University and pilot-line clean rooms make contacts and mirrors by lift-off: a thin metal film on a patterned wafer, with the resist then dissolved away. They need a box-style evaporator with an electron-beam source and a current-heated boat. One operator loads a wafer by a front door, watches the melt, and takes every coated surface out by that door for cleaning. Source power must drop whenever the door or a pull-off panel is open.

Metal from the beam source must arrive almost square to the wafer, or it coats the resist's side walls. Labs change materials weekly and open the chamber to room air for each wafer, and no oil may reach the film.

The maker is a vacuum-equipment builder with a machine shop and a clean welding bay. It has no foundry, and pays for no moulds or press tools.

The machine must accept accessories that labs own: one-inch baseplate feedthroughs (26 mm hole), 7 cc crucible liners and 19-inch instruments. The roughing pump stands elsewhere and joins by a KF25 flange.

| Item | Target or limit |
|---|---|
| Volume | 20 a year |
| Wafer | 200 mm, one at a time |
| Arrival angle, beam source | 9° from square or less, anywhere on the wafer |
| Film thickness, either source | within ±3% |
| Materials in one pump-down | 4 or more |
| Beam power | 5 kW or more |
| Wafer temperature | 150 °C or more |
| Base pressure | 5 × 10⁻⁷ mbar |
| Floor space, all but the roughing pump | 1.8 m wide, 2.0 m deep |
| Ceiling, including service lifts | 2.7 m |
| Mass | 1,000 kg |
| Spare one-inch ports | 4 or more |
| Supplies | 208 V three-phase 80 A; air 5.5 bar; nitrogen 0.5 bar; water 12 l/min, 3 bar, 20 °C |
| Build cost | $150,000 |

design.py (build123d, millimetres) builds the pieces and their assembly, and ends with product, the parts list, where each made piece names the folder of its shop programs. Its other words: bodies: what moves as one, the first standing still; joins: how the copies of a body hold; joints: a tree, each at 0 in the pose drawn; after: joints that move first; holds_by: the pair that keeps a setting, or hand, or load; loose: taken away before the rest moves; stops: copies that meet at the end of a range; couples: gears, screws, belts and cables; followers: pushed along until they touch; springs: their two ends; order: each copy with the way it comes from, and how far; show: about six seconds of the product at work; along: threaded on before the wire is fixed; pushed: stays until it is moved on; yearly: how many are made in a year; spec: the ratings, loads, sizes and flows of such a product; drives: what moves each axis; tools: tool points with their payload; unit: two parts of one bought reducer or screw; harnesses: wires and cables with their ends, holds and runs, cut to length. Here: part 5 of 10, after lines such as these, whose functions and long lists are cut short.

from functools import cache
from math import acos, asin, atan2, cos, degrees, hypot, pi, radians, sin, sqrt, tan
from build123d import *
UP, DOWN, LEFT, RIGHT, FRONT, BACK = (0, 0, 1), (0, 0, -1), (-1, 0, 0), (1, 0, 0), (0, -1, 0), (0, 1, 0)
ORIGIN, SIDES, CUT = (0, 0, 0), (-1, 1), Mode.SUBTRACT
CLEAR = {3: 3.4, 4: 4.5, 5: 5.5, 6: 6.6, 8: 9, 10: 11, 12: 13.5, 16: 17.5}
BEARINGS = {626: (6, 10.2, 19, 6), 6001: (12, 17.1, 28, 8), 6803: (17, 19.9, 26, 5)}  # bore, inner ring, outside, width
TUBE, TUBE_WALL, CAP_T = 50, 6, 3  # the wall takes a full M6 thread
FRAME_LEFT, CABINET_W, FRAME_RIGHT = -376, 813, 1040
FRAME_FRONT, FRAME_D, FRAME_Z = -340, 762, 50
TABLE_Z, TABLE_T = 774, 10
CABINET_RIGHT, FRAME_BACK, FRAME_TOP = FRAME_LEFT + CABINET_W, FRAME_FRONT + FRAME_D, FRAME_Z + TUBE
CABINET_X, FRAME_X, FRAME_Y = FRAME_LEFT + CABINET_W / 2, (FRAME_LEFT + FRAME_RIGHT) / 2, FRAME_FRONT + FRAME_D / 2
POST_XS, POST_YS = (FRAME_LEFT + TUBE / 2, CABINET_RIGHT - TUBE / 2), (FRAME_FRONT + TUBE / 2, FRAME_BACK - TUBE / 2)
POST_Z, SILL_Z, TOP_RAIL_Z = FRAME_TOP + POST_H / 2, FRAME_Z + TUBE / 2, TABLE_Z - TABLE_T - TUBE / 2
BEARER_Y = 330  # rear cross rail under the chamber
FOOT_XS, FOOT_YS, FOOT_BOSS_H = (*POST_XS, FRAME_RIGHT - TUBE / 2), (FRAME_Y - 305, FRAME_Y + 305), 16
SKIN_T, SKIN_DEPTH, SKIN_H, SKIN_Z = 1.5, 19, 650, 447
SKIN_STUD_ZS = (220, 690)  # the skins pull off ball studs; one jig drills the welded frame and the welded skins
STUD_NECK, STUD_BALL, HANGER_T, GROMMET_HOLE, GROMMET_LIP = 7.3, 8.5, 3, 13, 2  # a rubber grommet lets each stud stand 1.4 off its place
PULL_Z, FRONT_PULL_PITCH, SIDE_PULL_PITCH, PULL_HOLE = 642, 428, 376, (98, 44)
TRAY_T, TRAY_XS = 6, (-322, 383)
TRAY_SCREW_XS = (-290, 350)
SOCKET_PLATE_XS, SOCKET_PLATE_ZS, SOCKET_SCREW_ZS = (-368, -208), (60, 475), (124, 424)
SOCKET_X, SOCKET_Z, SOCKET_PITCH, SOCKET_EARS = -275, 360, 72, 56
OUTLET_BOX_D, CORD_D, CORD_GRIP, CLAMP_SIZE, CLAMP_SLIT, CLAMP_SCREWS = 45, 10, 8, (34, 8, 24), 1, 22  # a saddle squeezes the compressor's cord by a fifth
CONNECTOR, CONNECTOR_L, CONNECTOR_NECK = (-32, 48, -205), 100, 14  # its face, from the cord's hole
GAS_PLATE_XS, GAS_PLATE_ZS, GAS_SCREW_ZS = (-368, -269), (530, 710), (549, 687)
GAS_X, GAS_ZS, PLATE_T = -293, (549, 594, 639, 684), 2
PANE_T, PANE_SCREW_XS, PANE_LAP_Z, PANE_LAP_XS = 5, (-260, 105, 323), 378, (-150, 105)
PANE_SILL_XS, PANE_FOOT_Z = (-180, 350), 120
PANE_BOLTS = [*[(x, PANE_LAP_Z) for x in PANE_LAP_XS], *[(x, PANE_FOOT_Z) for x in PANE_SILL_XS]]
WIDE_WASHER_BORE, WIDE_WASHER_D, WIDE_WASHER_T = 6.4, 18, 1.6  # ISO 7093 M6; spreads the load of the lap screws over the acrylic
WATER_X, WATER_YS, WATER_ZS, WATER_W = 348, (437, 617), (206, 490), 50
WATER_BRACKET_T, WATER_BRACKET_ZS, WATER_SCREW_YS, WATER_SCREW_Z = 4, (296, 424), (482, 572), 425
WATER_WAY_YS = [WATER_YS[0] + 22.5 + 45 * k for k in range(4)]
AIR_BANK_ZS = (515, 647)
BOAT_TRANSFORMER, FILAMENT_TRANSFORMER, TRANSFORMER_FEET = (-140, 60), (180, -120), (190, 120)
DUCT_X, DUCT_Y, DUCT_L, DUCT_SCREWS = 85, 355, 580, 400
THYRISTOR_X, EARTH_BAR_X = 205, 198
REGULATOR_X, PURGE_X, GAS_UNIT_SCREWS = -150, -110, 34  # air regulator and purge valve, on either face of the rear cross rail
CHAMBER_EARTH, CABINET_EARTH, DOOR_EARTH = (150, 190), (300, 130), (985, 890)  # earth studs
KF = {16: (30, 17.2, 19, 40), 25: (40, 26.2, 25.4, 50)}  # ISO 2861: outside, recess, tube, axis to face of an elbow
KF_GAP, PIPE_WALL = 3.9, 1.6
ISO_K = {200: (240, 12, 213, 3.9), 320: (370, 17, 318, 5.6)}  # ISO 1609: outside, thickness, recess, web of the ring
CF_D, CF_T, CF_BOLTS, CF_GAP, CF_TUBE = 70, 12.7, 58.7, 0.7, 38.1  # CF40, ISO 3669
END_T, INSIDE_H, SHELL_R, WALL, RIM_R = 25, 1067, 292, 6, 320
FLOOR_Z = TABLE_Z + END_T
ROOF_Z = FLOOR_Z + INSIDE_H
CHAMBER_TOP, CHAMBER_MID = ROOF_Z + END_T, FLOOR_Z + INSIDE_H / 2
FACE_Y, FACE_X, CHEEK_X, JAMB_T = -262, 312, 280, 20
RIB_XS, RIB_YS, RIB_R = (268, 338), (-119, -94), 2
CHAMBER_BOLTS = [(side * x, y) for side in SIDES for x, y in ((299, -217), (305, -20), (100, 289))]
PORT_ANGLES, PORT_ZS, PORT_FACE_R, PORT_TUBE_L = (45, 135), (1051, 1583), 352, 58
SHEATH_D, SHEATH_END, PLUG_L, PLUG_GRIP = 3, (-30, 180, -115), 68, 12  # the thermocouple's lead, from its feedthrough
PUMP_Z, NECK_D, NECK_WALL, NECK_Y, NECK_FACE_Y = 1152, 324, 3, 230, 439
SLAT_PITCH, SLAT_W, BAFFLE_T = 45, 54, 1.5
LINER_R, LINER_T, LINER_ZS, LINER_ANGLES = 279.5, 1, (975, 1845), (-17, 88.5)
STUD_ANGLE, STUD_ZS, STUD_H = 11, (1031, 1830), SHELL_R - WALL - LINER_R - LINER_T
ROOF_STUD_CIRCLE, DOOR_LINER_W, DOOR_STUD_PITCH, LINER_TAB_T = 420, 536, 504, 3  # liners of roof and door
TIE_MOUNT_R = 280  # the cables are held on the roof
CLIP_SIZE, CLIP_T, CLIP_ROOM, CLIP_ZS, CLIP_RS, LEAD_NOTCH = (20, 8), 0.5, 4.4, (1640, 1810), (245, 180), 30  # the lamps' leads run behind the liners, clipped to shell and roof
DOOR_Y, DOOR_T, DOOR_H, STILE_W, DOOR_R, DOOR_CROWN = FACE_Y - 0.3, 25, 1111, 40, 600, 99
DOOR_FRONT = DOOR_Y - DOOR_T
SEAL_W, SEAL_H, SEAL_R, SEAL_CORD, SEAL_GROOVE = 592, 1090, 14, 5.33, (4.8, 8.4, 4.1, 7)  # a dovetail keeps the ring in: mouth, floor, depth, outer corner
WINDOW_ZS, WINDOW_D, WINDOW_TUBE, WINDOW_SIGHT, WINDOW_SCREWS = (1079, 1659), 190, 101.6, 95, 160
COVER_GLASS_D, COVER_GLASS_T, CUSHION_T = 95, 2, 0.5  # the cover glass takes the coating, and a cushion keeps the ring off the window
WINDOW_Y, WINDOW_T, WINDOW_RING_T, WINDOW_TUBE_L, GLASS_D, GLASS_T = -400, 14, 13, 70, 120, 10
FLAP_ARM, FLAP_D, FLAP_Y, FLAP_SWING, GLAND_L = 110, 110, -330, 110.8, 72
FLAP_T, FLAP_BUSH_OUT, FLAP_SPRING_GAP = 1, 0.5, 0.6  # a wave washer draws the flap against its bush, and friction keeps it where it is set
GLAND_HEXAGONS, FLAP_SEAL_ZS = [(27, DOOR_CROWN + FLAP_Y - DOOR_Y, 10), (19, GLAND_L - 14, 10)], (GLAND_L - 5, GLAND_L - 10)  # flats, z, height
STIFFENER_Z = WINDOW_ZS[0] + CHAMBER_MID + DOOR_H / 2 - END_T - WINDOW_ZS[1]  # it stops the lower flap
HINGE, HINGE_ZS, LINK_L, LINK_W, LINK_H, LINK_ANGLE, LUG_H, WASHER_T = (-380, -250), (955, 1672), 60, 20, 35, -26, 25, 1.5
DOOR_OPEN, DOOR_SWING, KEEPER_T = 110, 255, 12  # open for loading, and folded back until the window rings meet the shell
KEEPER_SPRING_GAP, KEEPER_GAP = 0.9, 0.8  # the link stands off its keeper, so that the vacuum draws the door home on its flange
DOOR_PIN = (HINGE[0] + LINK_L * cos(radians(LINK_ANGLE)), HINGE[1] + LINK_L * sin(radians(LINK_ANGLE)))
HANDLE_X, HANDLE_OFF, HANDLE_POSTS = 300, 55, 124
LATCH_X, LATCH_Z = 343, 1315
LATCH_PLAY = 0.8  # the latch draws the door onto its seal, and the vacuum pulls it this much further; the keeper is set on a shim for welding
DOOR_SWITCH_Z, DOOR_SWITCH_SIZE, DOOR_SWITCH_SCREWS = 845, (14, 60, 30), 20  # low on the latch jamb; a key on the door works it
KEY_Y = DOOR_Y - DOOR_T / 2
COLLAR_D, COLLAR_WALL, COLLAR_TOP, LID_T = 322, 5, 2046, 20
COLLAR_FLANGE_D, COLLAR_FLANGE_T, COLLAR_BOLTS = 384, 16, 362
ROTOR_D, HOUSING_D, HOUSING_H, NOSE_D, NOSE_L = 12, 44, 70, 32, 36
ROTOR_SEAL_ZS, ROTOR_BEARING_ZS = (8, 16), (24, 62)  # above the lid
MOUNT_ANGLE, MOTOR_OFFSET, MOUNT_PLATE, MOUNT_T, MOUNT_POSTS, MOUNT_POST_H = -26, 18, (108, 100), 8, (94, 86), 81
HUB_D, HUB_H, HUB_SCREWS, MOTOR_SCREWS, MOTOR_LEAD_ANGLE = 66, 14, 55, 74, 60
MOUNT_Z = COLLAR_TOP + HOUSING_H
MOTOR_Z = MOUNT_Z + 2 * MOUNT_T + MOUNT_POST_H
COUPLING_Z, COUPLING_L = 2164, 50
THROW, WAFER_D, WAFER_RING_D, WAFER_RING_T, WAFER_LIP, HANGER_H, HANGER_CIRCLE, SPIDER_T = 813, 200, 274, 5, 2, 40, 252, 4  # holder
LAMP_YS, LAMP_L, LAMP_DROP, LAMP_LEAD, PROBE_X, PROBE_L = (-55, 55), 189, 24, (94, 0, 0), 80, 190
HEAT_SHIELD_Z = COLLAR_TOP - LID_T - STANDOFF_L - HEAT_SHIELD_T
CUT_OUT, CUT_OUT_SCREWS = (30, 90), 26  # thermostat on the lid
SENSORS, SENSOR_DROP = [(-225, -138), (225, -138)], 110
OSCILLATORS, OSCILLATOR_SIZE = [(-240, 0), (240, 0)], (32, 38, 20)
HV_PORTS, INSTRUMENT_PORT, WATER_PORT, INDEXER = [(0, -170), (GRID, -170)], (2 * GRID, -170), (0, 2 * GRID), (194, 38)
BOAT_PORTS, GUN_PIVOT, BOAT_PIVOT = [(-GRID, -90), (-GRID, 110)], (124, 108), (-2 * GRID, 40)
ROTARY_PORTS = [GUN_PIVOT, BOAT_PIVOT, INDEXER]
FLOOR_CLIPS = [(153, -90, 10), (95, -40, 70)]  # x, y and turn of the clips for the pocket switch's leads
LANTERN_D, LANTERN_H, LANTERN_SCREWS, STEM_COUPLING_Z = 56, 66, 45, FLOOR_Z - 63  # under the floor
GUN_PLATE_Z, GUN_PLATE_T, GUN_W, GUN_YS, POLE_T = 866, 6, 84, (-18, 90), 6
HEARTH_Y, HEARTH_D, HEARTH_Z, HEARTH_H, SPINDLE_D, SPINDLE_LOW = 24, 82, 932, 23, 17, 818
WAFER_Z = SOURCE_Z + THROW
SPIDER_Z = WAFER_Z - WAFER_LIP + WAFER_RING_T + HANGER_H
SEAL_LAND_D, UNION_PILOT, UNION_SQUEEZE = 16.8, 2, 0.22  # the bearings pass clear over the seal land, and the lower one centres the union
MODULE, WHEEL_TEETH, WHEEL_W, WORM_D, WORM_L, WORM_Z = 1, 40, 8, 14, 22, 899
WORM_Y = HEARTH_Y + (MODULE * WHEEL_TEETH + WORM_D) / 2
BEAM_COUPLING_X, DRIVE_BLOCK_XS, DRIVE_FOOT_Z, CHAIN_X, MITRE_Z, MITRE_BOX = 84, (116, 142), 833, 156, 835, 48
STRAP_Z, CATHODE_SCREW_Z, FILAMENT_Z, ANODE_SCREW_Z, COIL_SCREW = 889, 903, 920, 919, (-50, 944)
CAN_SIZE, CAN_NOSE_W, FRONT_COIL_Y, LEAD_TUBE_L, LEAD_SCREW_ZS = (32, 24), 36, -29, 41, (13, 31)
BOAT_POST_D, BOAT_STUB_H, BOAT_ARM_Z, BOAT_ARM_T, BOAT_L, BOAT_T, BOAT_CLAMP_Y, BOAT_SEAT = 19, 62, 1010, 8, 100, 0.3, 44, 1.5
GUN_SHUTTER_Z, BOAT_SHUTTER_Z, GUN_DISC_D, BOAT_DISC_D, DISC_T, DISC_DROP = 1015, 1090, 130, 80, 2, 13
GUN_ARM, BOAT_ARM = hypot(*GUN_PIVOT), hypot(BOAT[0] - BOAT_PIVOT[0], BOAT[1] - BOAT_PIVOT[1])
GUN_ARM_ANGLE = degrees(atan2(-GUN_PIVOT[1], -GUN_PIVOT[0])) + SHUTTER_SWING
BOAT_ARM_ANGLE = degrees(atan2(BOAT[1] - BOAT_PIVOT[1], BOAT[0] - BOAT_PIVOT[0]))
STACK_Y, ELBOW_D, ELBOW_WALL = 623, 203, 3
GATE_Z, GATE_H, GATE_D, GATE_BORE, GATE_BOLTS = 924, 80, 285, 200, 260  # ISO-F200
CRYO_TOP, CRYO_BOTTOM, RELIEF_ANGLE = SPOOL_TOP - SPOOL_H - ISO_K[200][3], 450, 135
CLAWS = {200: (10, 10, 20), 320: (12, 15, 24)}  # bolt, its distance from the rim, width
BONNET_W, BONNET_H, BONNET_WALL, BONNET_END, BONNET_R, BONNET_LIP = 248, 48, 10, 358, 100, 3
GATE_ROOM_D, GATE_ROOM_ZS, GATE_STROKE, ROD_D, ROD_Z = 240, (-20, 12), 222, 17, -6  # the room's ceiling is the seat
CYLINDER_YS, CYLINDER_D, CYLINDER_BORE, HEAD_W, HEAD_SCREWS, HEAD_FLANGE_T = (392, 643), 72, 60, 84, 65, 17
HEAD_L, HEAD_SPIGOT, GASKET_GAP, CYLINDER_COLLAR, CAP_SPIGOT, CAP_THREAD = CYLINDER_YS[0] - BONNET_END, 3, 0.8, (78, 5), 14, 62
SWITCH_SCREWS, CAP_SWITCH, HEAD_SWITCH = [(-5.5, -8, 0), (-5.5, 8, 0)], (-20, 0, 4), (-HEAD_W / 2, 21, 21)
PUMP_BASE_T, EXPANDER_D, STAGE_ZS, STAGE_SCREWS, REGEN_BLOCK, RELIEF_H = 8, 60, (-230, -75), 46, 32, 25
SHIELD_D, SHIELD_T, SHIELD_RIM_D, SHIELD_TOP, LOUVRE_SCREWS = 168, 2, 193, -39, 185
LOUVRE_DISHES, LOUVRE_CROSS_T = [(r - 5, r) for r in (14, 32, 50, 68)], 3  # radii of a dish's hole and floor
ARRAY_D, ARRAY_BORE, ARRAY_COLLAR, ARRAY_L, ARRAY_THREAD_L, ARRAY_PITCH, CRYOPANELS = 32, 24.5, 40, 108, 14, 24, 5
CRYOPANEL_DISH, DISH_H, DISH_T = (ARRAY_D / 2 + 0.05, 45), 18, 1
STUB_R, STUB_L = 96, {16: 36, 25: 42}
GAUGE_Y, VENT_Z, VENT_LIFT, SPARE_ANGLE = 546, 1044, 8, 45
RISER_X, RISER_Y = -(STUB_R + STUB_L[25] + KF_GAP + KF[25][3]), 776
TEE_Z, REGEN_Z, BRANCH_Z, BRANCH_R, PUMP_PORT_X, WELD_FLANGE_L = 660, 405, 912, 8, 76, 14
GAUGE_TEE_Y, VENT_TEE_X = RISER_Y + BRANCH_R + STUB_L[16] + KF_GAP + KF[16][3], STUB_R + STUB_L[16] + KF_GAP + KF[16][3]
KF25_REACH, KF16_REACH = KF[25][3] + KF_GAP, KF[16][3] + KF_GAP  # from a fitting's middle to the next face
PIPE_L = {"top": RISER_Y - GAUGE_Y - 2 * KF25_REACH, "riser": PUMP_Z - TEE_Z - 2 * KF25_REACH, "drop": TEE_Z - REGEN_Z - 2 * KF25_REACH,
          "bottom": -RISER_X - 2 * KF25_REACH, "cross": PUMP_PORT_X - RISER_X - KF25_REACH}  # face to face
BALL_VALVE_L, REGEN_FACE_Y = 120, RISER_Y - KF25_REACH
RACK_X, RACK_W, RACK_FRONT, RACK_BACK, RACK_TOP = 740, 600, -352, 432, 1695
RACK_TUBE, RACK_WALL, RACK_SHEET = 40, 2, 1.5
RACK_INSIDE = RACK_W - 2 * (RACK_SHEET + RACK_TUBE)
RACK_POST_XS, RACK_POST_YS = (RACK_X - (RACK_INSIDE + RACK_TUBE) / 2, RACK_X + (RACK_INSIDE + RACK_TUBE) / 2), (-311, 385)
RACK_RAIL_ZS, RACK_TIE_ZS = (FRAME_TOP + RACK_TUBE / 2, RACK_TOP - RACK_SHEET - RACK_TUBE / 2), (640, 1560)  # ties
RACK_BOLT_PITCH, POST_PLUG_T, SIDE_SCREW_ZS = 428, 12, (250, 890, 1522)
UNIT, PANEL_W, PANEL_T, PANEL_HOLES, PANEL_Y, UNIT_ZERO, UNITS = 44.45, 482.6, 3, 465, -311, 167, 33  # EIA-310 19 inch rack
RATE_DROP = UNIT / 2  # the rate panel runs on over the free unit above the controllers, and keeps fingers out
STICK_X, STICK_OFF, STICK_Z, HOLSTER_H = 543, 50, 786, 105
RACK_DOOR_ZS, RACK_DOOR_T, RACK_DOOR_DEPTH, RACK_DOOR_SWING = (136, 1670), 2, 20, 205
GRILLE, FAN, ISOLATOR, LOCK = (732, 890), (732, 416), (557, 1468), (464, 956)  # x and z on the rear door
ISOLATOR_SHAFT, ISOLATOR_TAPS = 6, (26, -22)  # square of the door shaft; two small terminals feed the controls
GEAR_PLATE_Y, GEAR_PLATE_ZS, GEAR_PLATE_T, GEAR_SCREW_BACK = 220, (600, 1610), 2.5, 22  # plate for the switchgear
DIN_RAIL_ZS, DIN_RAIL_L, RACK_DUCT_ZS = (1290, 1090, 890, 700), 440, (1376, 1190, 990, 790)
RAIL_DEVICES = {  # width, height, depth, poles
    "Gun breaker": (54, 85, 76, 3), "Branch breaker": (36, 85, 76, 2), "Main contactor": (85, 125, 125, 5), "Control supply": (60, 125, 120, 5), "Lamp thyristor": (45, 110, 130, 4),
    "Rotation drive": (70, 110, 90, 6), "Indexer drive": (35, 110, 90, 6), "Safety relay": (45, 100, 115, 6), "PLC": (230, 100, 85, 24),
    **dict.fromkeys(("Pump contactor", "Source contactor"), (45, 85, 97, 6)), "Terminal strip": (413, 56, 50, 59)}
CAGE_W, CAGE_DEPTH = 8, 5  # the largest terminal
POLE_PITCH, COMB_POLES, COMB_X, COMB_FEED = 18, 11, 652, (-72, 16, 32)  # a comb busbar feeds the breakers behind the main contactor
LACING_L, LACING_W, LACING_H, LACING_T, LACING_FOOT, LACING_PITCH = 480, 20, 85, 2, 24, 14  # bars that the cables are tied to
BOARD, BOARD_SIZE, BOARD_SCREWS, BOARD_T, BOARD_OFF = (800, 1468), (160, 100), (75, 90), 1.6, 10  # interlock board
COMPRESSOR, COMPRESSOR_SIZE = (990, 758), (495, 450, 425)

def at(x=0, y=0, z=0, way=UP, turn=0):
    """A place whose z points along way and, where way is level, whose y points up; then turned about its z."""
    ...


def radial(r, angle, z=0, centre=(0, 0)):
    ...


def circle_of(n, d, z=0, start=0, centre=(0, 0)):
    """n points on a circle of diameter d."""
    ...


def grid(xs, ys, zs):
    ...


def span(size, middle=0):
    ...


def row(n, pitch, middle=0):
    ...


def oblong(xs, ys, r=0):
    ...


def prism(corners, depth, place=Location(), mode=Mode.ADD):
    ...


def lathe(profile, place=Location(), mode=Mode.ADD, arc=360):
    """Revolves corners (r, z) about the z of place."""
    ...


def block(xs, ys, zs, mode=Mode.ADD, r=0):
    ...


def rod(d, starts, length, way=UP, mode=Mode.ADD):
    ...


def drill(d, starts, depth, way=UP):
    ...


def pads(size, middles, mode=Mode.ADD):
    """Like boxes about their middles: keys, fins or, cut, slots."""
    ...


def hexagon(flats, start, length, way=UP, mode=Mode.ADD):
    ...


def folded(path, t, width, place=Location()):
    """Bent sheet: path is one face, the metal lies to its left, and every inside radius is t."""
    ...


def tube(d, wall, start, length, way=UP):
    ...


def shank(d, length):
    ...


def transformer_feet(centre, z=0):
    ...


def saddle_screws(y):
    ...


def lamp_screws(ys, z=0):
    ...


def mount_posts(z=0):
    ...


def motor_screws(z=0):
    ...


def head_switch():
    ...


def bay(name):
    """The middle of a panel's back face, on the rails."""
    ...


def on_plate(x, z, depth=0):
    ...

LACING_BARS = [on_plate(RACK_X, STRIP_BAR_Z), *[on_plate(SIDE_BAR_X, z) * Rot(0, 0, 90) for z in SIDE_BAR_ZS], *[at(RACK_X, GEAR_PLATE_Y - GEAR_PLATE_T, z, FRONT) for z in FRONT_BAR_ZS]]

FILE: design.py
LACING_SCREWS = [place * Pos(x, 0, LACING_T) for place in LACING_BARS for x in span(LACING_L - 20)]


@cache
def make_switchgear_plate():
    """Rear face on y = 0."""
    half, (low, high) = RACK_INSIDE / 2, GEAR_PLATE_ZS
    with BuildPart() as piece:
        folded([(half, -36), (half, 0), (-half, 0), (-half, -36)], GEAR_PLATE_T, high - low, Pos(0, 0, low))
        drill(6.5, grid([-half], [-GEAR_SCREW_BACK], RACK_TIE_ZS), RACK_INSIDE, RIGHT)
        drill(5, grid(span(DIN_RAIL_L - 20), [0], DIN_RAIL_ZS + RACK_DUCT_ZS) + grid([ISOLATOR[0] - RACK_X], [0], span(116, ISOLATOR[1])), GEAR_PLATE_T, FRONT)
        drill(5, [(place.position.X - RACK_X, 0, place.position.Z) for place in LACING_SCREWS], GEAR_PLATE_T, FRONT)
        drill(3, grid(row(3, BOARD_SCREWS[0], BOARD[0] - RACK_X), [0], span(BOARD_SCREWS[1], BOARD[1])), GEAR_PLATE_T, FRONT)
    return piece.part


@cache
def make_din_rail():
    """Top-hat rail 35 x 7.5 to EN 60715."""
    half = [(13.5, 0), (13.5, 6.5), (17.5, 6.5), (17.5, 7.5), (12.5, 7.5), (12.5, 1)]
    with BuildPart() as piece:
        prism(half + [(-y, z) for y, z in half[::-1]], DIN_RAIL_L, at(-DIN_RAIL_L / 2, 0, 0, RIGHT))
        drill(CLEAR[5], grid(span(DIN_RAIL_L - 20), [0], [0]), 1)
    return piece.part


@cache
def make_lacing_bar():
    """A bridge along x, slotted for cable ties."""
    end, leg = LACING_L / 2, LACING_L / 2 - LACING_FOOT
    top = LACING_H - LACING_T
    with BuildPart() as piece:
        folded([(-end, 0), (-leg, 0), (-leg, top), (leg, top), (leg, 0), (end, 0)], LACING_T, LACING_W, at(0, LACING_W / 2, 0, FRONT))
        pads((8, 8, LACING_T), grid(row(30, LACING_PITCH), [0], [top + LACING_T / 2]), CUT)
        drill(CLEAR[5], grid(span(LACING_L - 20), [0], [0]), LACING_T)
    return piece.part


def shoulder(name, side):
    """Height and depth of a rail device's upper (1) or lower (-1) terminals."""
    _, h, depth, _ = RAIL_DEVICES[name]
    return side * 0.39 * h, 0.7 * depth


@cache
def make_comb_busbar():
    """Three insulated bars whose lugs take the phases in turn, with a feed-in block."""
    x, y, height = COMB_FEED
    lugs = row(COMB_POLES, POLE_PITCH)
    with BuildPart() as piece:
        block(span(COMB_POLES * POLE_PITCH), span(16), (0, 14), r=1)
        pads((CAGE_W, CAGE_W, CAGE_DEPTH), grid(lugs, [0], [-CAGE_DEPTH / 2]))
        block(span(3 * POLE_PITCH, x), span(20, y), (0, height), r=1)
        pads((CAGE_W, CAGE_W, 2 * CAGE_DEPTH), grid(row(3, POLE_PITCH, x), [y], [height]), CUT)
        drill(CLEAR[4], grid(lugs, [0], [-CAGE_DEPTH]), 2 * CAGE_DEPTH)
        drill(7.5, grid(lugs, [0], [CAGE_DEPTH]), 10)
    return piece.part


def busbar_taps(name):
    """A breaker's upper terminals are tapped for the comb's screws."""
    w, _, _, poles = RAIL_DEVICES[name]
    y, z = shoulder(name, 1)
    return grid(row(poles, w / poles), [y], [z - CAGE_DEPTH])


@cache
def make_rail_device(name, bridges=0, tapped=False, fused=None, earth_w=0):
    """A device that clips on a top-hat rail, with a row of cage terminals on each shoulder."""
    w, h, depth, poles = RAIL_DEVICES[name]
    entry, xs = min(CAGE_W, w / poles - 2), (-w / 2, w / 2 + earth_w)
    with BuildPart() as piece:
        block(xs, span(h), (4, 0.7 * depth))
        block(xs, span(0.55 * h), (0.7 * depth, depth))
        jaw = [(17.8, 4), (17, 6.2), (17, 6.5), (17.5, 6.5), (17.5, 24), (16.5, 24), (16.5, 7.5)]
        prism(jaw + [(-y, z) for y, z in jaw[::-1]], w + earth_w, at(-w / 2, 0, 0, RIGHT), CUT)
        pads((w + earth_w, 1.5, 20), grid([earth_w / 2], span(39.5), [14]), CUT)
        pads((entry, entry, 2 * CAGE_DEPTH), [(x, *shoulder(name, side)) for x in row(poles, w / poles) for side in SIDES], CUT)
        if earth_w:
            pads((CAGE_W, CAGE_W, 2 * CAGE_DEPTH), [((w + earth_w) / 2, *shoulder(name, side)) for side in SIDES], CUT)
        if tapped:
            drill(4, busbar_taps(name), 8, DOWN)
        for y in row(bridges, 8):
            block(span(w - 14), span(4, y), (depth, depth + 3))
        if fused:
            block(span(6, row(poles, w / poles)[fused - 1]), (7, 15), (depth, depth + 22), r=1)  # fuse carrier
    return piece.part


def board_screws(z=0):
    return grid(row(3, BOARD_SCREWS[0]), span(BOARD_SCREWS[1]), [z])


@cache
def make_interlock_board():
    """Its relays enable gun, boat and lamps only with door and skins shut, water flowing and vacuum reached."""
    with BuildPart() as piece:
        block(span(BOARD_SIZE[0]), span(BOARD_SIZE[1]), (0, BOARD_T), r=2)
        drill(3.2, board_screws(), BOARD_T)
    return piece.part


@cache
def make_board_standoff():
    with BuildPart() as piece:
        lathe([*shank(3, 6), (0, 0)])
        hexagon(5.5, ORIGIN, BOARD_OFF)
        drill(3, (0, 0, BOARD_OFF), 7, DOWN)
    return piece.part


@cache
def make_isolator_switch():
    with BuildPart() as piece:
        block(span(76), span(132), (0, 4), r=3)
        block(span(76), span(100), (4, 72))
        drill(8, grid(row(3, 23), span(76), [72]), 10, DOWN)
        rod(26, (0, 0, 72), 12)
        drill(12.1, (0, 0, 84), 24, DOWN)
        drill(5, grid(span(10, ISOLATOR_TAPS[0]), ISOLATOR_TAPS[1:], [72]), 10, DOWN)
        drill(CLEAR[5], grid([0], span(116), [0]), 4)
    return piece.part


def make_isolator_shaft():
    """Its square end enters the handle in the door."""
    with BuildPart() as shaft:
        rod(12, (0, 0, 84), 24, DOWN)
        block(span(ISOLATOR_SHAFT), span(ISOLATOR_SHAFT), (84, RACK_BACK - GEAR_PLATE_Y - 2))
    return shaft.part


@cache
def make_helium_compressor():
    w, d, h = COMPRESSOR_SIZE
    with BuildPart() as piece:
        prism(oblong(span(w), (20, h), 6), d, at(0, d / 2, 0, FRONT))
        block(span(w - 24), (d / 2 - 12, d / 2), (26, h - 28), CUT)
        rod(40, grid(span(w - 70), span(d - 70), [0]), 20)
        rod(26, grid((-190, -130), [-d / 2], [300]), 40, FRONT)  # helium couplings
        tube(20, 7.5, grid((-190, -130), [-d / 2 - 26], [300]), 40, DOWN)
    return piece.part


@cache
def make_compressor_front():
    w, _, h = COMPRESSOR_SIZE
    with BuildPart() as piece:
        block(span(w - 24), (26, h - 28), (0, 14))
        pads((212, 17, 22), grid(span(222), row(11, 23, 165), [14]), CUT)
        pads((w, 2, 4), [(0, 300, 14)], CUT)
        pads((16, 32, 10), [(160, 348, 14), (80, 348, 11)])
        pads((18, 18, 8), grid([120], span(48, 348), [14]))
        rod(9, grid(span(w - 42), [42, 287, 335, 390], [14]), 2)
    return piece.part


# ---------------------------------------------------------------- Where every copy stands

FRONT_SKIN, SIDE_SKIN = at(CABINET_X, FRAME_FRONT - SKIN_DEPTH, SKIN_Z, FRONT), at(FRAME_LEFT - SKIN_DEPTH, FRAME_Y, SKIN_Z, LEFT)
SKIN_STUDS = [place * Pos(x, z - SKIN_Z, -SKIN_DEPTH) for place, width in ((FRONT_SKIN, CABINET_W), (SIDE_SKIN, FRAME_D)) for x in span(width - TUBE) for z in SKIN_STUD_ZS]
SKIN_HANGERS = [place * Pos(0, 0, GROMMET_LIP) for place in SKIN_STUDS]
SKIN_SWITCHES = [at(CABINET_X, POST_YS[0], TOP_RAIL_Z - TUBE / 2), at(POST_XS[0], FRAME_Y, TOP_RAIL_Z - TUBE / 2, turn=-90)]
CORD_CLAMP = at(SOCKET_X, FRAME_BACK - OUTLET_BOX_D, SOCKET_Z - SOCKET_PITCH, BACK)
PORTS = [at(*radial(PORT_FACE_R, angle, z), radial(1, angle)) for angle in PORT_ANGLES for z in PORT_ZS]
HEATER_PORT = PORTS[1] * at(0, 0, CF_GAP, DOWN)
LEAD_CLIPS = [*[at(*radial(SHELL_R - WALL - 0.2, PORT_ANGLES[0], z), radial(-1, PORT_ANGLES[0])) for z in CLIP_ZS],
              *[at(*radial(r, PORT_ANGLES[0], ROOF_Z), DOWN, 90 - PORT_ANGLES[0]) for r in CLIP_RS], *[at(x, y, FLOOR_Z, turn=turn) for x, y, turn in FLOOR_CLIPS]]
LINER_STUDS = [at(*radial(SHELL_R - WALL - 0.05, angle, z), radial(-1, angle)) for angle in (STUD_ANGLE, 180 - STUD_ANGLE) for z in STUD_ZS]
LINER_TABS = [at(side * DOOR_STUD_PITCH / 2, DOOR_FRONT, z, BACK, 90 + 90 * side) for side in SIDES for z in STUD_ZS]
LINER_STUDS += [at(*p, DOWN) for p in circle_of(4, ROOF_STUD_CIRCLE, ROOF_Z)] + [place * Pos(0, 0, LINER_TAB_T) for place in LINER_TABS]
WINDOWS = [at(0, WINDOW_Y - WINDOW_T, z, FRONT) for z in WINDOW_ZS]
FLAPS = [at(0, FLAP_Y, z + FLAP_ARM, FRONT) for z in WINDOW_ZS]
LINKS = [at(*HINGE, z, turn=LINK_ANGLE) for z in HINGE_ZS]
HINGE_PINS = [at(*HINGE, z + LINK_H) for z in HINGE_ZS] + [at(*DOOR_PIN, z + LINK_H + WASHER_T + LUG_H) for z in HINGE_ZS]
MOUNT = at(0, 0, MOUNT_Z, turn=MOUNT_ANGLE)
ROOF_SEATS = [at(*p, ROOF_Z, DOWN) for p in SENSORS]
ACTUATORS = [at(*p, TABLE_Z - LANTERN_H, DOWN) for p in ROTARY_PORTS]

BEAM_COUPLINGS = [at(*p, STEM_COUPLING_Z) for p in ROTARY_PORTS] + [at(BEAM_COUPLING_X, WORM_Y, WORM_Z, RIGHT, 90)]
SPROCKETS = [at(CHAIN_X, WORM_Y, WORM_Z, RIGHT, 90), at(CHAIN_X, INDEXER[1], MITRE_Z, RIGHT, 90)]
DRIVE_BEARINGS = [at(x, WORM_Y, WORM_Z, way) for x, way in zip(DRIVE_BLOCK_XS, (RIGHT, LEFT))]
WORM_BEARINGS = [at(side * GUN_W / 2, WORM_Y, WORM_Z, (-side, 0, 0)) for side in SIDES]
HEARTH_BEARINGS = [at(0, HEARTH_Y, z) for z in (GUN_PLATE_Z - UNION_PILOT, HEARTH_Z - 1 - BEARINGS[6803][3])]
BOAT_ARMS = [at(*p, BOAT_ARM_Z, turn=turn) for p, turn in zip(BOAT_PORTS, (0, 180))]
SHUTTER_ARMS = [at(*GUN_PIVOT, GUN_SHUTTER_Z, turn=GUN_ARM_ANGLE), at(*BOAT_PIVOT, BOAT_SHUTTER_Z, turn=BOAT_ARM_ANGLE)]
SHUTTER_HUBS = [place * Pos(arm, 0, 0) for place, arm in zip(SHUTTER_ARMS, (GUN_ARM, BOAT_ARM))]
COIL_CAN = at(0, *COIL_SCREW)
LEAD_TUBE = COIL_CAN * at(CAN_NOSE_W / 2, FRONT_COIL_Y, 0, RIGHT)


def claw_places(joint, size, n, start):
    """Claws on the back of the flange that lies toward +z of a joint's middle plane."""
    d, t, _, web = ISO_K[size]
    return [joint * Rot(0, 0, start + 360 * k / n) * Pos(d / 2 + CLAWS[size][1], 0, t + web / 2) for k in range(n)]


def in_valves(z):
    return [place * Pos(0, 0, z) for place in ANGLE_VALVES]


def kf_joint(face, turn=0):
    """The middle of the ring on a flange's face; turn points the clamp's screw."""
    return face * at(0, 0, KF_GAP / 2, turn=turn)


GATE, CRYO = at(0, STACK_Y, GATE_Z), at(0, STACK_Y, CRYO_TOP)
GATE_HEAD, GATE_CYLINDER, GATE_CAP = (GATE * at(0, y, ROD_Z, BACK) for y in (BONNET_END, *CYLINDER_YS))
GATE_PISTON, GATE_SWITCHES = GATE_CYLINDER * Pos(0, 0, HEAD_SPIGOT), [GATE_CAP * Pos(*CAP_SWITCH), GATE_HEAD * head_switch()]
LOUVRE, ARRAY = CRYO * Pos(0, 0, SHIELD_TOP + LOUVRE_CROSS_T), [CRYO * at(0, 0, STAGE_ZS[1] - DISH_T - k * ARRAY_PITCH, DOWN) for k in range(CRYOPANELS)]
NECK_JOINT, PUMP_JOINT = at(0, NECK_FACE_Y + ISO_K[320][3] / 2, PUMP_Z, BACK), CRYO * Pos(0, 0, ISO_K[200][3] / 2)
GATE_CLAWS = [place for way in (UP, DOWN) for place in claw_places(GATE * at(way=way) * Pos(0, 0, (GATE_H + ISO_K[200][3]) / 2), 200, 12, 15)]
KF25_STUBS = [at(side * (STUB_R + STUB_L[25]), GAUGE_Y, PUMP_Z, (side, 0, 0)) for side in SIDES]
KF16_STUBS = [start * Pos(0, 0, r + STUB_L[16]) for start, r in ((at(0, STACK_Y, VENT_Z, RIGHT), STUB_R), (at(0, STACK_Y, VENT_Z, LEFT), STUB_R),
              (at(0, GAUGE_Y, PUMP_Z, (-cos(radians(SPARE_ANGLE)), 0, sin(radians(SPARE_ANGLE)))), STUB_R), (at(RISER_X, RISER_Y, BRANCH_Z, BACK), BRANCH_R))]
PIPES = {"top": at(RISER_X, GAUGE_Y + KF25_REACH, PUMP_Z, BACK), "riser": at(RISER_X, RISER_Y, TEE_Z + KF25_REACH), "drop": at(RISER_X, RISER_Y, REGEN_Z + KF25_REACH),
         "bottom": at(RISER_X + KF25_REACH, RISER_Y, REGEN_Z, RIGHT), "cross": at(RISER_X + KF25_REACH, RISER_Y, TEE_Z, RIGHT)}
ANGLE_VALVES = [at(RISER_X, GAUGE_Y, PUMP_Z, LEFT, 180), at(0, RISER_Y, REGEN_Z, BACK)]
ION_GAUGE, VENT_VALVE = at(STUB_R + STUB_L[25] + KF_GAP, GAUGE_Y, PUMP_Z, LEFT), at(VENT_TEE_X, STACK_Y, VENT_Z - KF16_REACH)
BALL_VALVE = at(RISER_X, GAUGE_TEE_Y, BRANCH_Z - KF16_REACH - BALL_VALVE_L / 2)
CLAMP_TURNS = {"top": (50, 140), "riser": (180, 180), "drop": (180, 200), "bottom": (60, 60), "cross": (-50, 100)}
KF25_JOINTS = [*[kf_joint(PIPES[name] * end, turn) for name in PIPES for end, turn in zip((at(way=DOWN), at(0, 0, PIPE_L[name])), CLAMP_TURNS[name])],
               kf_joint(KF25_STUBS[0], -90), kf_joint(at(0, RISER_Y - KF25_REACH, REGEN_Z, BACK), -120), kf_joint(KF25_STUBS[1], 30)]
KF16_JOINTS = [*[kf_joint(stub, turn) for stub, turn in zip(KF16_STUBS, (30, 0, -90, 90))],
               *[kf_joint(at(VENT_TEE_X, STACK_Y, VENT_Z + side * KF[16][3], (0, 0, side)), 0) for side in SIDES],
               *[kf_joint(at(RISER_X, GAUGE_TEE_Y, BRANCH_Z + side * KF[16][3], (0, 0, side)), turn) for side, turn in zip(SIDES, (180, 30))],
               kf_joint(BALL_VALVE * at(0, 0, -BALL_VALVE_L / 2, DOWN), 180)]
STICK = at(STICK_X, PANEL_Y - PANEL_T - STICK_OFF, STICK_Z)
RATE_ROW = bay("rate") * Pos(0, -RATE_DROP)
GAS_UNITS = [at(REGULATOR_X, BEARER_Y - TUBE / 2, TOP_RAIL_Z, FRONT), at(PURGE_X, BEARER_Y + TUBE / 2, TOP_RAIL_Z, BACK)]
TIE_MOUNTS = [  # three are screwed to the roof and under two rails, the others stuck to the rack's post, door and side and under the table
    at(*radial(TIE_MOUNT_R, PORT_ANGLES[0], CHAMBER_TOP), turn=PORT_ANGLES[0]), at(CABINET_X + 11, BEARER_Y, TOP_RAIL_Z - TUBE / 2, DOWN), at(POST_XS[1], FRAME_Y - 11, TOP_RAIL_Z - TUBE / 2, DOWN, 90),
    at(RACK_POST_XS[1] - RACK_TUBE / 2, RACK_POST_YS[1], 550, LEFT, 90), at(DOOR_EARTH[0], RACK_BACK - RACK_DOOR_T, 780, FRONT, 90), *[at(RACK_X - RACK_W / 2, y, 1600, LEFT, 90) for y in (375, 350)],
    at(RACK_X - RACK_W / 2 + RACK_SHEET, 205, 1350, RIGHT, 180), *[at(905, RACK_BACK - RACK_DOOR_T, z, FRONT, -90) for z in (790, 695, 600)],
    *[at(x, y, TABLE_Z - TABLE_T, DOWN, 90) for x, y in ((355, -85), (332, -150))], at(RACK_X - RACK_W / 2, 170, 545, LEFT)]
DOOR_MOUNTS, TABLE_MOUNTS = (5, 9, 10, 11), (12, 13)
COMB = on_plate(COMB_X, DIN_RAIL_ZS[0]) * Pos(0, *shoulder("Gun breaker", 1))
SIDE_NUTS = [at(*p, (side, 0, 0)) for side in SIDES for p in grid([RACK_X + side * (RACK_INSIDE / 2 + RACK_TUBE)], RACK_POST_YS, SIDE_SCREW_ZS)]
PLATE_NUTS = [at(RACK_X + side * RACK_INSIDE / 2, GEAR_PLATE_Y - GEAR_SCREW_BACK, z, (-side, 0, 0)) for side in SIDES for z in RACK_TIE_ZS]
EARTH_STUDS = [at(*CHAMBER_EARTH, TABLE_Z, DOWN), at(*CABINET_EARTH, FRAME_TOP + TRAY_T), at(DOOR_EARTH[0], RACK_BACK - RACK_DOOR_T, DOOR_EARTH[1], FRONT)]

PLACES = {
    # Base frame and cabinet
    "End sill": [at(x, FRAME_Y, SILL_Z) for x in FOOT_XS[::2]],
    "Middle sill": [at(POST_XS[1], FRAME_Y, SILL_Z)],
    "Front sill": [at(FRAME_X, POST_YS[0], SILL_Z)],
    "Rear sill": [at(FRAME_X, POST_YS[1], SILL_Z)],
    "Corner post": [at(x, y, POST_Z) for y in POST_YS for x in POST_XS],
    "Top rail": [at(x, FRAME_Y, TOP_RAIL_Z) for x in POST_XS],
    "Cross rail": [at(CABINET_X, y, TOP_RAIL_Z) for y in (POST_YS[0], BEARER_Y)],
    "Tube cap": [at(x, y, z, way) for x, z in [(x, SILL_Z) for x in FOOT_XS[::2]] + [(x, TOP_RAIL_Z) for x in POST_XS] for y, way in ((FRAME_FRONT + CAP_T, FRONT), (FRAME_BACK - CAP_T, BACK))],
    "Foot boss": [at(*p) for p in grid(FOOT_XS, FOOT_YS, [FRAME_Z - FOOT_BOSS_H])],
    "Levelling foot": [at(*p) for p in grid(FOOT_XS, FOOT_YS, [0])],
    "Foot lock nut": [at(*p, DOWN) for p in grid(FOOT_XS, FOOT_YS, [FRAME_Z - FOOT_BOSS_H])],
    "Table": [at(0, 0, TABLE_Z - TABLE_T)],
    "Cabinet floor": [at(0, 0, FRAME_TOP)],
    "Floor screw": [at(*p) for p in grid(TRAY_SCREW_XS, POST_YS, [FRAME_TOP + TRAY_T])],
    "Front skin": [FRONT_SKIN],
    "Side skin": [SIDE_SKIN],
    "Skin hanger": SKIN_HANGERS,
    "Skin stud": SKIN_STUDS,
    "Skin grommet": SKIN_HANGERS,
    "Recessed pull": [place * Pos(x, PULL_Z - SKIN_Z) for place, pitch in ((FRONT_SKIN, FRONT_PULL_PITCH), (SIDE_SKIN, SIDE_PULL_PITCH)) for x in span(pitch)],
    "Skin switch": SKIN_SWITCHES,
    "Skin switch screw": [place * at(x, 0, -11, DOWN) for place in SKIN_SWITCHES for x in span(22)],
    "Socket plate": [at(0, FRAME_BACK + PLATE_T, 0, FRONT)],
    "Gas plate": [at(0, FRAME_BACK + PLATE_T, 0, FRONT)],
    "Rear plate screw": [at(POST_XS[0], FRAME_BACK + PLATE_T, z, BACK) for z in (*SOCKET_SCREW_ZS, *GAS_SCREW_ZS)] + [at(POST_XS[1], FRAME_BACK + WATER_BRACKET_T, z, BACK) for z in WATER_BRACKET_ZS],
    "Bulkhead union": [at(GAS_X, FRAME_BACK + PLATE_T, z, BACK) for z in GAS_ZS],
    "Bulkhead nut": [at(GAS_X, FRAME_BACK, z, FRONT) for z in GAS_ZS],
    "Pump socket": [at(SOCKET_X, FRAME_BACK + PLATE_T, SOCKET_Z, BACK)],
    "Socket screw": [at(x, FRAME_BACK + PLATE_T + 3, SOCKET_Z, BACK) for x in span(SOCKET_EARS, SOCKET_X)],
    "Outlet box": [at(SOCKET_X, FRAME_BACK, SOCKET_Z, BACK)],
    "Outlet cord": [at(SOCKET_X, FRAME_BACK, SOCKET_Z - SOCKET_PITCH)],
    "Cord saddle": [CORD_CLAMP],
    "Saddle screw": [CORD_CLAMP * at(*p, FRONT) for p in saddle_screws(-CLAMP_SIZE[1] / 2)],
    "Compressor outlet": [at(SOCKET_X, FRAME_BACK, SOCKET_Z - SOCKET_PITCH) * Pos(*CONNECTOR)],
    "Upper pane": [at(0, FRAME_BACK + PANE_T, 0, FRONT)],
    "Lower pane": [at(0, FRAME_BACK, 0, FRONT)],
    "Pane cleat": [at(x, FRAME_BACK, SILL_Z, BACK) for x in PANE_SILL_XS],
    "Pane screw": [at(x, FRAME_BACK + PANE_T, TABLE_Z - TABLE_T / 2, BACK) for x in PANE_SCREW_XS],
    "Pane post washer": [at(POST_XS[1], FRAME_BACK + PANE_T, z, BACK) for z in GAS_SCREW_ZS],
    "Pane post screw": [at(POST_XS[1], FRAME_BACK + PANE_T + WIDE_WASHER_T, z, BACK) for z in GAS_SCREW_ZS],
    "Pane sill screw": [at(x, FRAME_BACK + PANE_T, SILL_Z, BACK) for x in PANE_SILL_XS],
    "Pane washer": [at(x, FRAME_BACK + side * PANE_T, z, way) for side, way in ((1, BACK), (-1, FRONT)) for x, z in PANE_BOLTS],
    "Pane lap screw": [at(x, FRAME_BACK + PANE_T + WIDE_WASHER_T, z, BACK) for x, z in PANE_BOLTS],
    "Pane nut": [at(x, FRAME_BACK - PANE_T - WIDE_WASHER_T, z, FRONT) for x, z in PANE_BOLTS],
    "Water bracket": [at(WATER_X + WATER_W / 2, FRAME_BACK)],
    "Water regulator": [at(WATER_X)],
    "Sight tube": [at(WATER_X, y, WATER_ZS[0] + 80) for y in WATER_WAY_YS],
    "Water screw": [at(WATER_X + WATER_W / 2 + WATER_BRACKET_T, y, WATER_SCREW_Z, RIGHT) for y in WATER_SCREW_YS],
    "Water barb": [at(WATER_X, WATER_YS[1], z, BACK) for z in (WATER_ZS[0] + 40, WATER_ZS[1] - 40)],
    "Flow switch": [at(WATER_X, WATER_WAY_YS[-1], WATER_ZS[0] + 80)],
    "Air valve bank": [at(CABINET_RIGHT - TUBE, POST_YS[1], sum(AIR_BANK_ZS) / 2, LEFT)],
    "Air bank screw": [at(CABINET_RIGHT - TUBE - 10, POST_YS[1], z, LEFT) for z in AIR_BANK_ZS],
    "Air regulator": GAS_UNITS[:1],
    "Purge valve": GAS_UNITS[1:],
    "Boat transformer": [at(*BOAT_TRANSFORMER, FRAME_TOP + TRAY_T)],
    "Filament transformer": [at(*FILAMENT_TRANSFORMER, FRAME_TOP + TRAY_T)],
    "Transformer screw": [at(*p) for centre in (BOAT_TRANSFORMER, FILAMENT_TRANSFORMER) for p in transformer_feet(centre, FRAME_TOP + TRAY_T + 3)],
    "Boat thyristor": [at(THYRISTOR_X, BEARER_Y + TUBE / 2, TOP_RAIL_Z, BACK)],
    "Bracket screw": [at(x, BEARER_Y + TUBE / 2 + 3, TOP_RAIL_Z, BACK) for x in span(56, THYRISTOR_X)] + [place * Pos(x, 0, 2) for place in GAS_UNITS for x in span(GAS_UNIT_SCREWS)],
    "Cabinet duct": [at(DUCT_X, DUCT_Y, FRAME_TOP + TRAY_T)],
    "Duct screw": [at(x, DUCT_Y, FRAME_TOP + TRAY_T + 2) for x in span(DUCT_SCREWS, DUCT_X)],
    "Earth bar": [at(EARTH_BAR_X, FRAME_BACK, SILL_Z, BACK)],
    "Earth bolt": [at(EARTH_BAR_X, FRAME_BACK + 3, SILL_Z, BACK)],
    "Earth stud": EARTH_STUDS,
    "Earth nut": [place * Pos(0, 0, 1.8) for place in EARTH_STUDS],  # on the ring terminal
    # Chamber and door
    "Chamber floor": [at(0, 0, TABLE_Z)],
    "Chamber roof": [at(0, 0, ROOF_Z)],
    "Tie mount": TIE_MOUNTS,
    "Tie mount screw": [place * Pos(0, 0, 3) for place in TIE_MOUNTS[:3]],
    "Chamber shell": [at(0, 0, FLOOR_Z)],
    "Chamber rib": [at(side * sum(RIB_XS) / 2, sum(RIB_YS) / 2, TABLE_Z) for side in SIDES],
    "Chamber cheek": [at(side * (CHEEK_X + WALL / 2), FACE_Y + JAMB_T, FLOOR_Z) for side in SIDES],
    "Hinge jamb": [at(-FACE_X, FACE_Y, FLOOR_Z)],
    "Latch jamb": [at(CHEEK_X, FACE_Y, FLOOR_Z)],
    "Chamber bolt": [at(*p, FLOOR_Z) for p in CHAMBER_BOLTS],
    "Pump neck": [at(0, NECK_Y, PUMP_Z, BACK)],
    "Neck flange": [at(0, NECK_FACE_Y, PUMP_Z, BACK)],
    "Baffle ring": [at(0, NECK_Y, PUMP_Z, BACK)],
    "Long baffle slat": [at(0, NECK_Y + 3, z) * Rot(0, 180, 0) for z in row(3, SLAT_PITCH, PUMP_Z + 17)],  # they fall toward the pump, across the rising vapour
    "Short baffle slat": [at(0, NECK_Y + 3, z) * Rot(0, 180, 0) for z in span(4 * SLAT_PITCH - 10, PUMP_Z + 15)],
    "Port tube": [place * Pos(0, 0, 4.7 - CF_T - PORT_TUBE_L) for place in PORTS],
    "Port flange": PORTS,
    "Port blank": [PORTS[k] * at(0, 0, CF_GAP, DOWN) for k in (0, 2, 3)],
    "Heater feedthrough": [HEATER_PORT],
    "Thermocouple plug": [at(*(HEATER_PORT * Pos(*SHEATH_END)).position + (0, 0, PLUG_GRIP))],
    "Port gasket": [place * Pos(0, 0, -0.65) for place in PORTS],
    "Port bolt": [place * Rot(0, 0, angle) * at(CF_BOLTS / 2, 0, -CF_T, DOWN) for place in PORTS for angle in range(30, 360, 60)],
    "Port nut": [place * at(*p) for place in PORTS for p in circle_of(6, CF_BOLTS, CF_T + CF_GAP, 30)],
    "Liner stud": LINER_STUDS,
    "Right liner": [at(0, 0, LINER_ZS[0])],
    "Left liner": [at(0, 0, LINER_ZS[0])],
    "Roof liner": [at(0, 0, ROOF_Z - STUD_H - LINER_T)],
    "Liner nut": [place * Pos(0, 0, STUD_H + LINER_T + 0.03) for place in LINER_STUDS],
    "Door end": [Pos(0, DOOR_Y, CHAMBER_MID) * Rot(0, turn, 0) * Pos(0, 0, -DOOR_H / 2) for turn in (0, 180)],
    "Door stile": [Pos(0, DOOR_Y, CHAMBER_MID) * Rot(0, turn, 0) * Pos(FACE_X, 0, 0) for turn in (180, 0)],
    "Door skin": [at(0, DOOR_Y, CHAMBER_MID)],
    "Door stiffener": [at(0, DOOR_Y, STIFFENER_Z)],
    "Liner tab": LINER_TABS,
    "Door liner": [at(0, DOOR_FRONT + LINER_TAB_T + STUD_H + LINER_T, 0, FRONT)],
    "Door seal": [at(0, (DOOR_Y - SEAL_GROOVE[2] + FACE_Y) / 2, CHAMBER_MID, FRONT)],
    "Window tube": [place * Pos(0, 0, 4 - WINDOW_T - WINDOW_TUBE_L) for place in WINDOWS],
    "Window flange": WINDOWS,
    "Window seal": [place * Pos(0, 0, -1.15) for place in WINDOWS],
    "Cover glass": [place * Pos(0, 0, -COVER_GLASS_T) for place in WINDOWS],
    "Glass clip": [place * Pos(0, 0, -COVER_GLASS_T - 1.1) for place in WINDOWS],
    "Window glass": [place * Pos(0, 0, 0.2) for place in WINDOWS],
    "Window cushion": [place * Pos(0, 0, GLASS_T + 0.2) for place in WINDOWS],
    "Window ring": WINDOWS,
    "Window screw": [place * at(*p, DOWN) for place in WINDOWS for p in circle_of(6, WINDOW_SCREWS, 4 - WINDOW_T)],
    "Flap gland": FLAPS,
    "Flap seal": [place * Pos(0, 0, z) for place in FLAPS for z in FLAP_SEAL_ZS],
    "Flap shaft": FLAPS,
    "Window flap": [place * Pos(0, 0, -FLAP_BUSH_OUT - FLAP_T) for place in FLAPS],
    "Flap clip": [place * Pos(0, 0, GLAND_L + FLAP_SPRING_GAP) for place in FLAPS],
    "Flap washer": [place * Pos(0, 0, GLAND_L) for place in FLAPS],
    "Flap lever": [FLAPS[0] * Pos(0, 0, GLAND_L + 6)],
    "Lever set screw": [FLAPS[0] * at(0, 8.975, GLAND_L + 16, BACK)],
    "Chamber lug": [at(*HINGE, z - WASHER_T - LUG_H) for z in HINGE_ZS],
    "Door lug": [at(*DOOR_PIN, z + LINK_H + WASHER_T) for z in HINGE_ZS],
    "Hinge link": LINKS,
    "Hinge keeper": [at(*DOOR_PIN, z) for z in HINGE_ZS],
    "Keeper washer": [place * at(LINK_L / 2, -LINK_W / 2 - KEEPER_T, LINK_H / 2, FRONT) for place in LINKS],
    "Keeper screw": [place * at(LINK_L / 2, -LINK_W / 2 - KEEPER_T - KEEPER_SPRING_GAP, LINK_H / 2, FRONT) for place in LINKS],
    "Hinge pin": HINGE_PINS,
    "Hinge washer": [at(*HINGE, z - WASHER_T) for z in HINGE_ZS] + [at(*DOOR_PIN, z + LINK_H) for z in HINGE_ZS],
    "Hinge clip": [place * Pos(0, 0, -(LINK_H + WASHER_T + LUG_H + 1.42)) for place in HINGE_PINS],
    "Handle post": [at(HANDLE_X, DOOR_FRONT, z, FRONT) for z in span(HANDLE_POSTS, CHAMBER_MID)],
    "Handle bar": [at(HANDLE_X, DOOR_FRONT - HANDLE_OFF, CHAMBER_MID)],
    "Latch keeper": [at(FACE_X, FACE_Y - 20 + LATCH_PLAY, LATCH_Z)],
    "Latch body": [at(LATCH_X, FACE_Y, LATCH_Z)],
    "Latch screw": [at(FACE_X + 8, FACE_Y + JAMB_T / 2, z, RIGHT) for z in span(22, LATCH_Z)],
    "Latch pawl": [at(LATCH_X, FACE_Y - 20, LATCH_Z, FRONT)],
    "Door switch": [at(FACE_X, FACE_Y, DOOR_SWITCH_Z)],
    "Switch key": [at(FACE_X, KEY_Y, DOOR_SWITCH_Z, RIGHT)],
    "Door switch screw": [at(FACE_X + DOOR_SWITCH_SIZE[0] - 5, FACE_Y + JAMB_T / 2, z, RIGHT) for z in span(DOOR_SWITCH_SCREWS, DOOR_SWITCH_Z)],
    # Collar, rotation, lamps and crystal heads
    "Collar flange": [at(0, 0, CHAMBER_TOP)],
    "Collar seal": [at(0, 0, CHAMBER_TOP + 1.9)],
    "Collar screw": [at(*p) for p in circle_of(12, COLLAR_BOLTS, CHAMBER_TOP + COLLAR_FLANGE_T, 15)],
    "Collar tube": [at(0, 0, CHAMBER_TOP + COLLAR_FLANGE_T - 4)],
    "Collar lid": [at(0, 0, COLLAR_TOP - LID_T)],
    "Rotary housing": [at(0, 0, COLLAR_TOP)],

    "Housing seal": [at(0, 0, COLLAR_TOP + 0.95)],
    "Housing nut": [at(0, 0, COLLAR_TOP - LID_T, DOWN)],
    "Rotor seal": [at(0, 0, COLLAR_TOP + z) for z in ROTOR_SEAL_ZS],
    "Rotor bearing outer": [at(0, 0, COLLAR_TOP + z) for z in ROTOR_BEARING_ZS],
    "Rotor bearing inner": [at(0, 0, COLLAR_TOP + z) for z in ROTOR_BEARING_ZS],
    "Bearing spacer": [at(0, 0, COLLAR_TOP + ROTOR_BEARING_ZS[0] + BEARINGS[6001][3])],
    "Bearing sleeve": [at(0, 0, COLLAR_TOP + ROTOR_BEARING_ZS[0] + BEARINGS[6001][3])],
    "Rotor shaft": [at(0, 0, COLLAR_TOP)],
    "Rotor clip": [at(0, 0, MOUNT_Z + 0.02)],
    "Motor hub": [MOUNT * Pos(0, 0, -HUB_H)],
    "Hub set screw": [MOUNT * at(side * (HOUSING_D / 2 + 6), 0, -HUB_H / 2, (side, 0, 0)) for side in SIDES],
    "Lower motor plate": [MOUNT],
    "Hub screw": [MOUNT * Pos(*p) for p in circle_of(4, HUB_SCREWS, MOUNT_T, 45)],
    "Upper motor plate": [MOUNT * Pos(0, 0, MOUNT_T + MOUNT_POST_H)],
    "Motor post": [MOUNT * Pos(*p) for p in mount_posts(MOUNT_T)],
    "Motor post screw": [MOUNT * at(*p, way) for z, way in ((0, DOWN), (MOTOR_Z - MOUNT_Z, UP)) for p in mount_posts(z)],
    "Rotation motor": [at(0, 0, MOTOR_Z, turn=MOUNT_ANGLE)],
    "Motor screw": [MOUNT * Pos(*p) for p in motor_screws(MOTOR_Z - MOUNT_Z + 12)],
    "Rotation motor shaft": [at(0, 0, MOTOR_Z)],
    "Jaw coupling": [at(0, 0, COUPLING_Z)],
    "Jaw set screw": [at(ROTOR_D / 2 + 5, 0, z, RIGHT) for z in span(0.6 * COUPLING_L, COUPLING_Z)],
    "Holder hub": [at(0, 0, SPIDER_Z)],
    "Holder cross screw": [at(14.5, 0, SPIDER_Z + SPIDER_T + 16, RIGHT)],
    "Holder spider": [at(0, 0, SPIDER_Z)],
    "Holder post": [at(*p) for p in circle_of(3, HANGER_CIRCLE, SPIDER_Z - HANGER_H, 90)],
    "Wafer ring": [at(0, 0, WAFER_Z - WAFER_LIP)],
    "Wafer": [at(0, 0, WAFER_Z)],
    "Lamp reflector": [at(0, y, HEAT_SHIELD_Z) for y in LAMP_YS],
    "Lamp holder": [at(0, y, HEAT_SHIELD_Z - 1) for y in LAMP_YS],
    "Quartz lamp": [at(0, y, HEAT_SHIELD_Z - 1 - LAMP_DROP) for y in LAMP_YS],
    "Lamp screw": [at(*p, DOWN) for p in lamp_screws([y + 12 for y in LAMP_YS], HEAT_SHIELD_Z - 3)],
    "Thermocouple probe": [at(PROBE_X, 0, COLLAR_TOP - LID_T, DOWN)],
    "Heat shield": [at(0, 0, HEAT_SHIELD_Z, DOWN)],
    "Heater post": [at(*p, DOWN) for p in lamp_screws([y + 12 for y in LAMP_YS], COLLAR_TOP - LID_T)],
    "Thermal cut-out": [at(*CUT_OUT, COLLAR_TOP)],
    "Cut-out screw": [at(x, CUT_OUT[1], COLLAR_TOP + 1.5) for x in span(CUT_OUT_SCREWS, CUT_OUT[0])],
    "Crystal head": ROOF_SEATS,
    "Crystal": [place * Pos(0, 0, SENSOR_DROP - 1) for place in ROOF_SEATS],
    "Crystal oscillator": [at(*p, CHAMBER_TOP) for p in OSCILLATORS],
    "Sensor water tube": [at(x + dx, y, CHAMBER_TOP + 8, turn=turn) for (x, y), turns in zip(SENSORS, ((-3, -6), (-5, -9))) for dx, turn in zip(span(12), turns)],
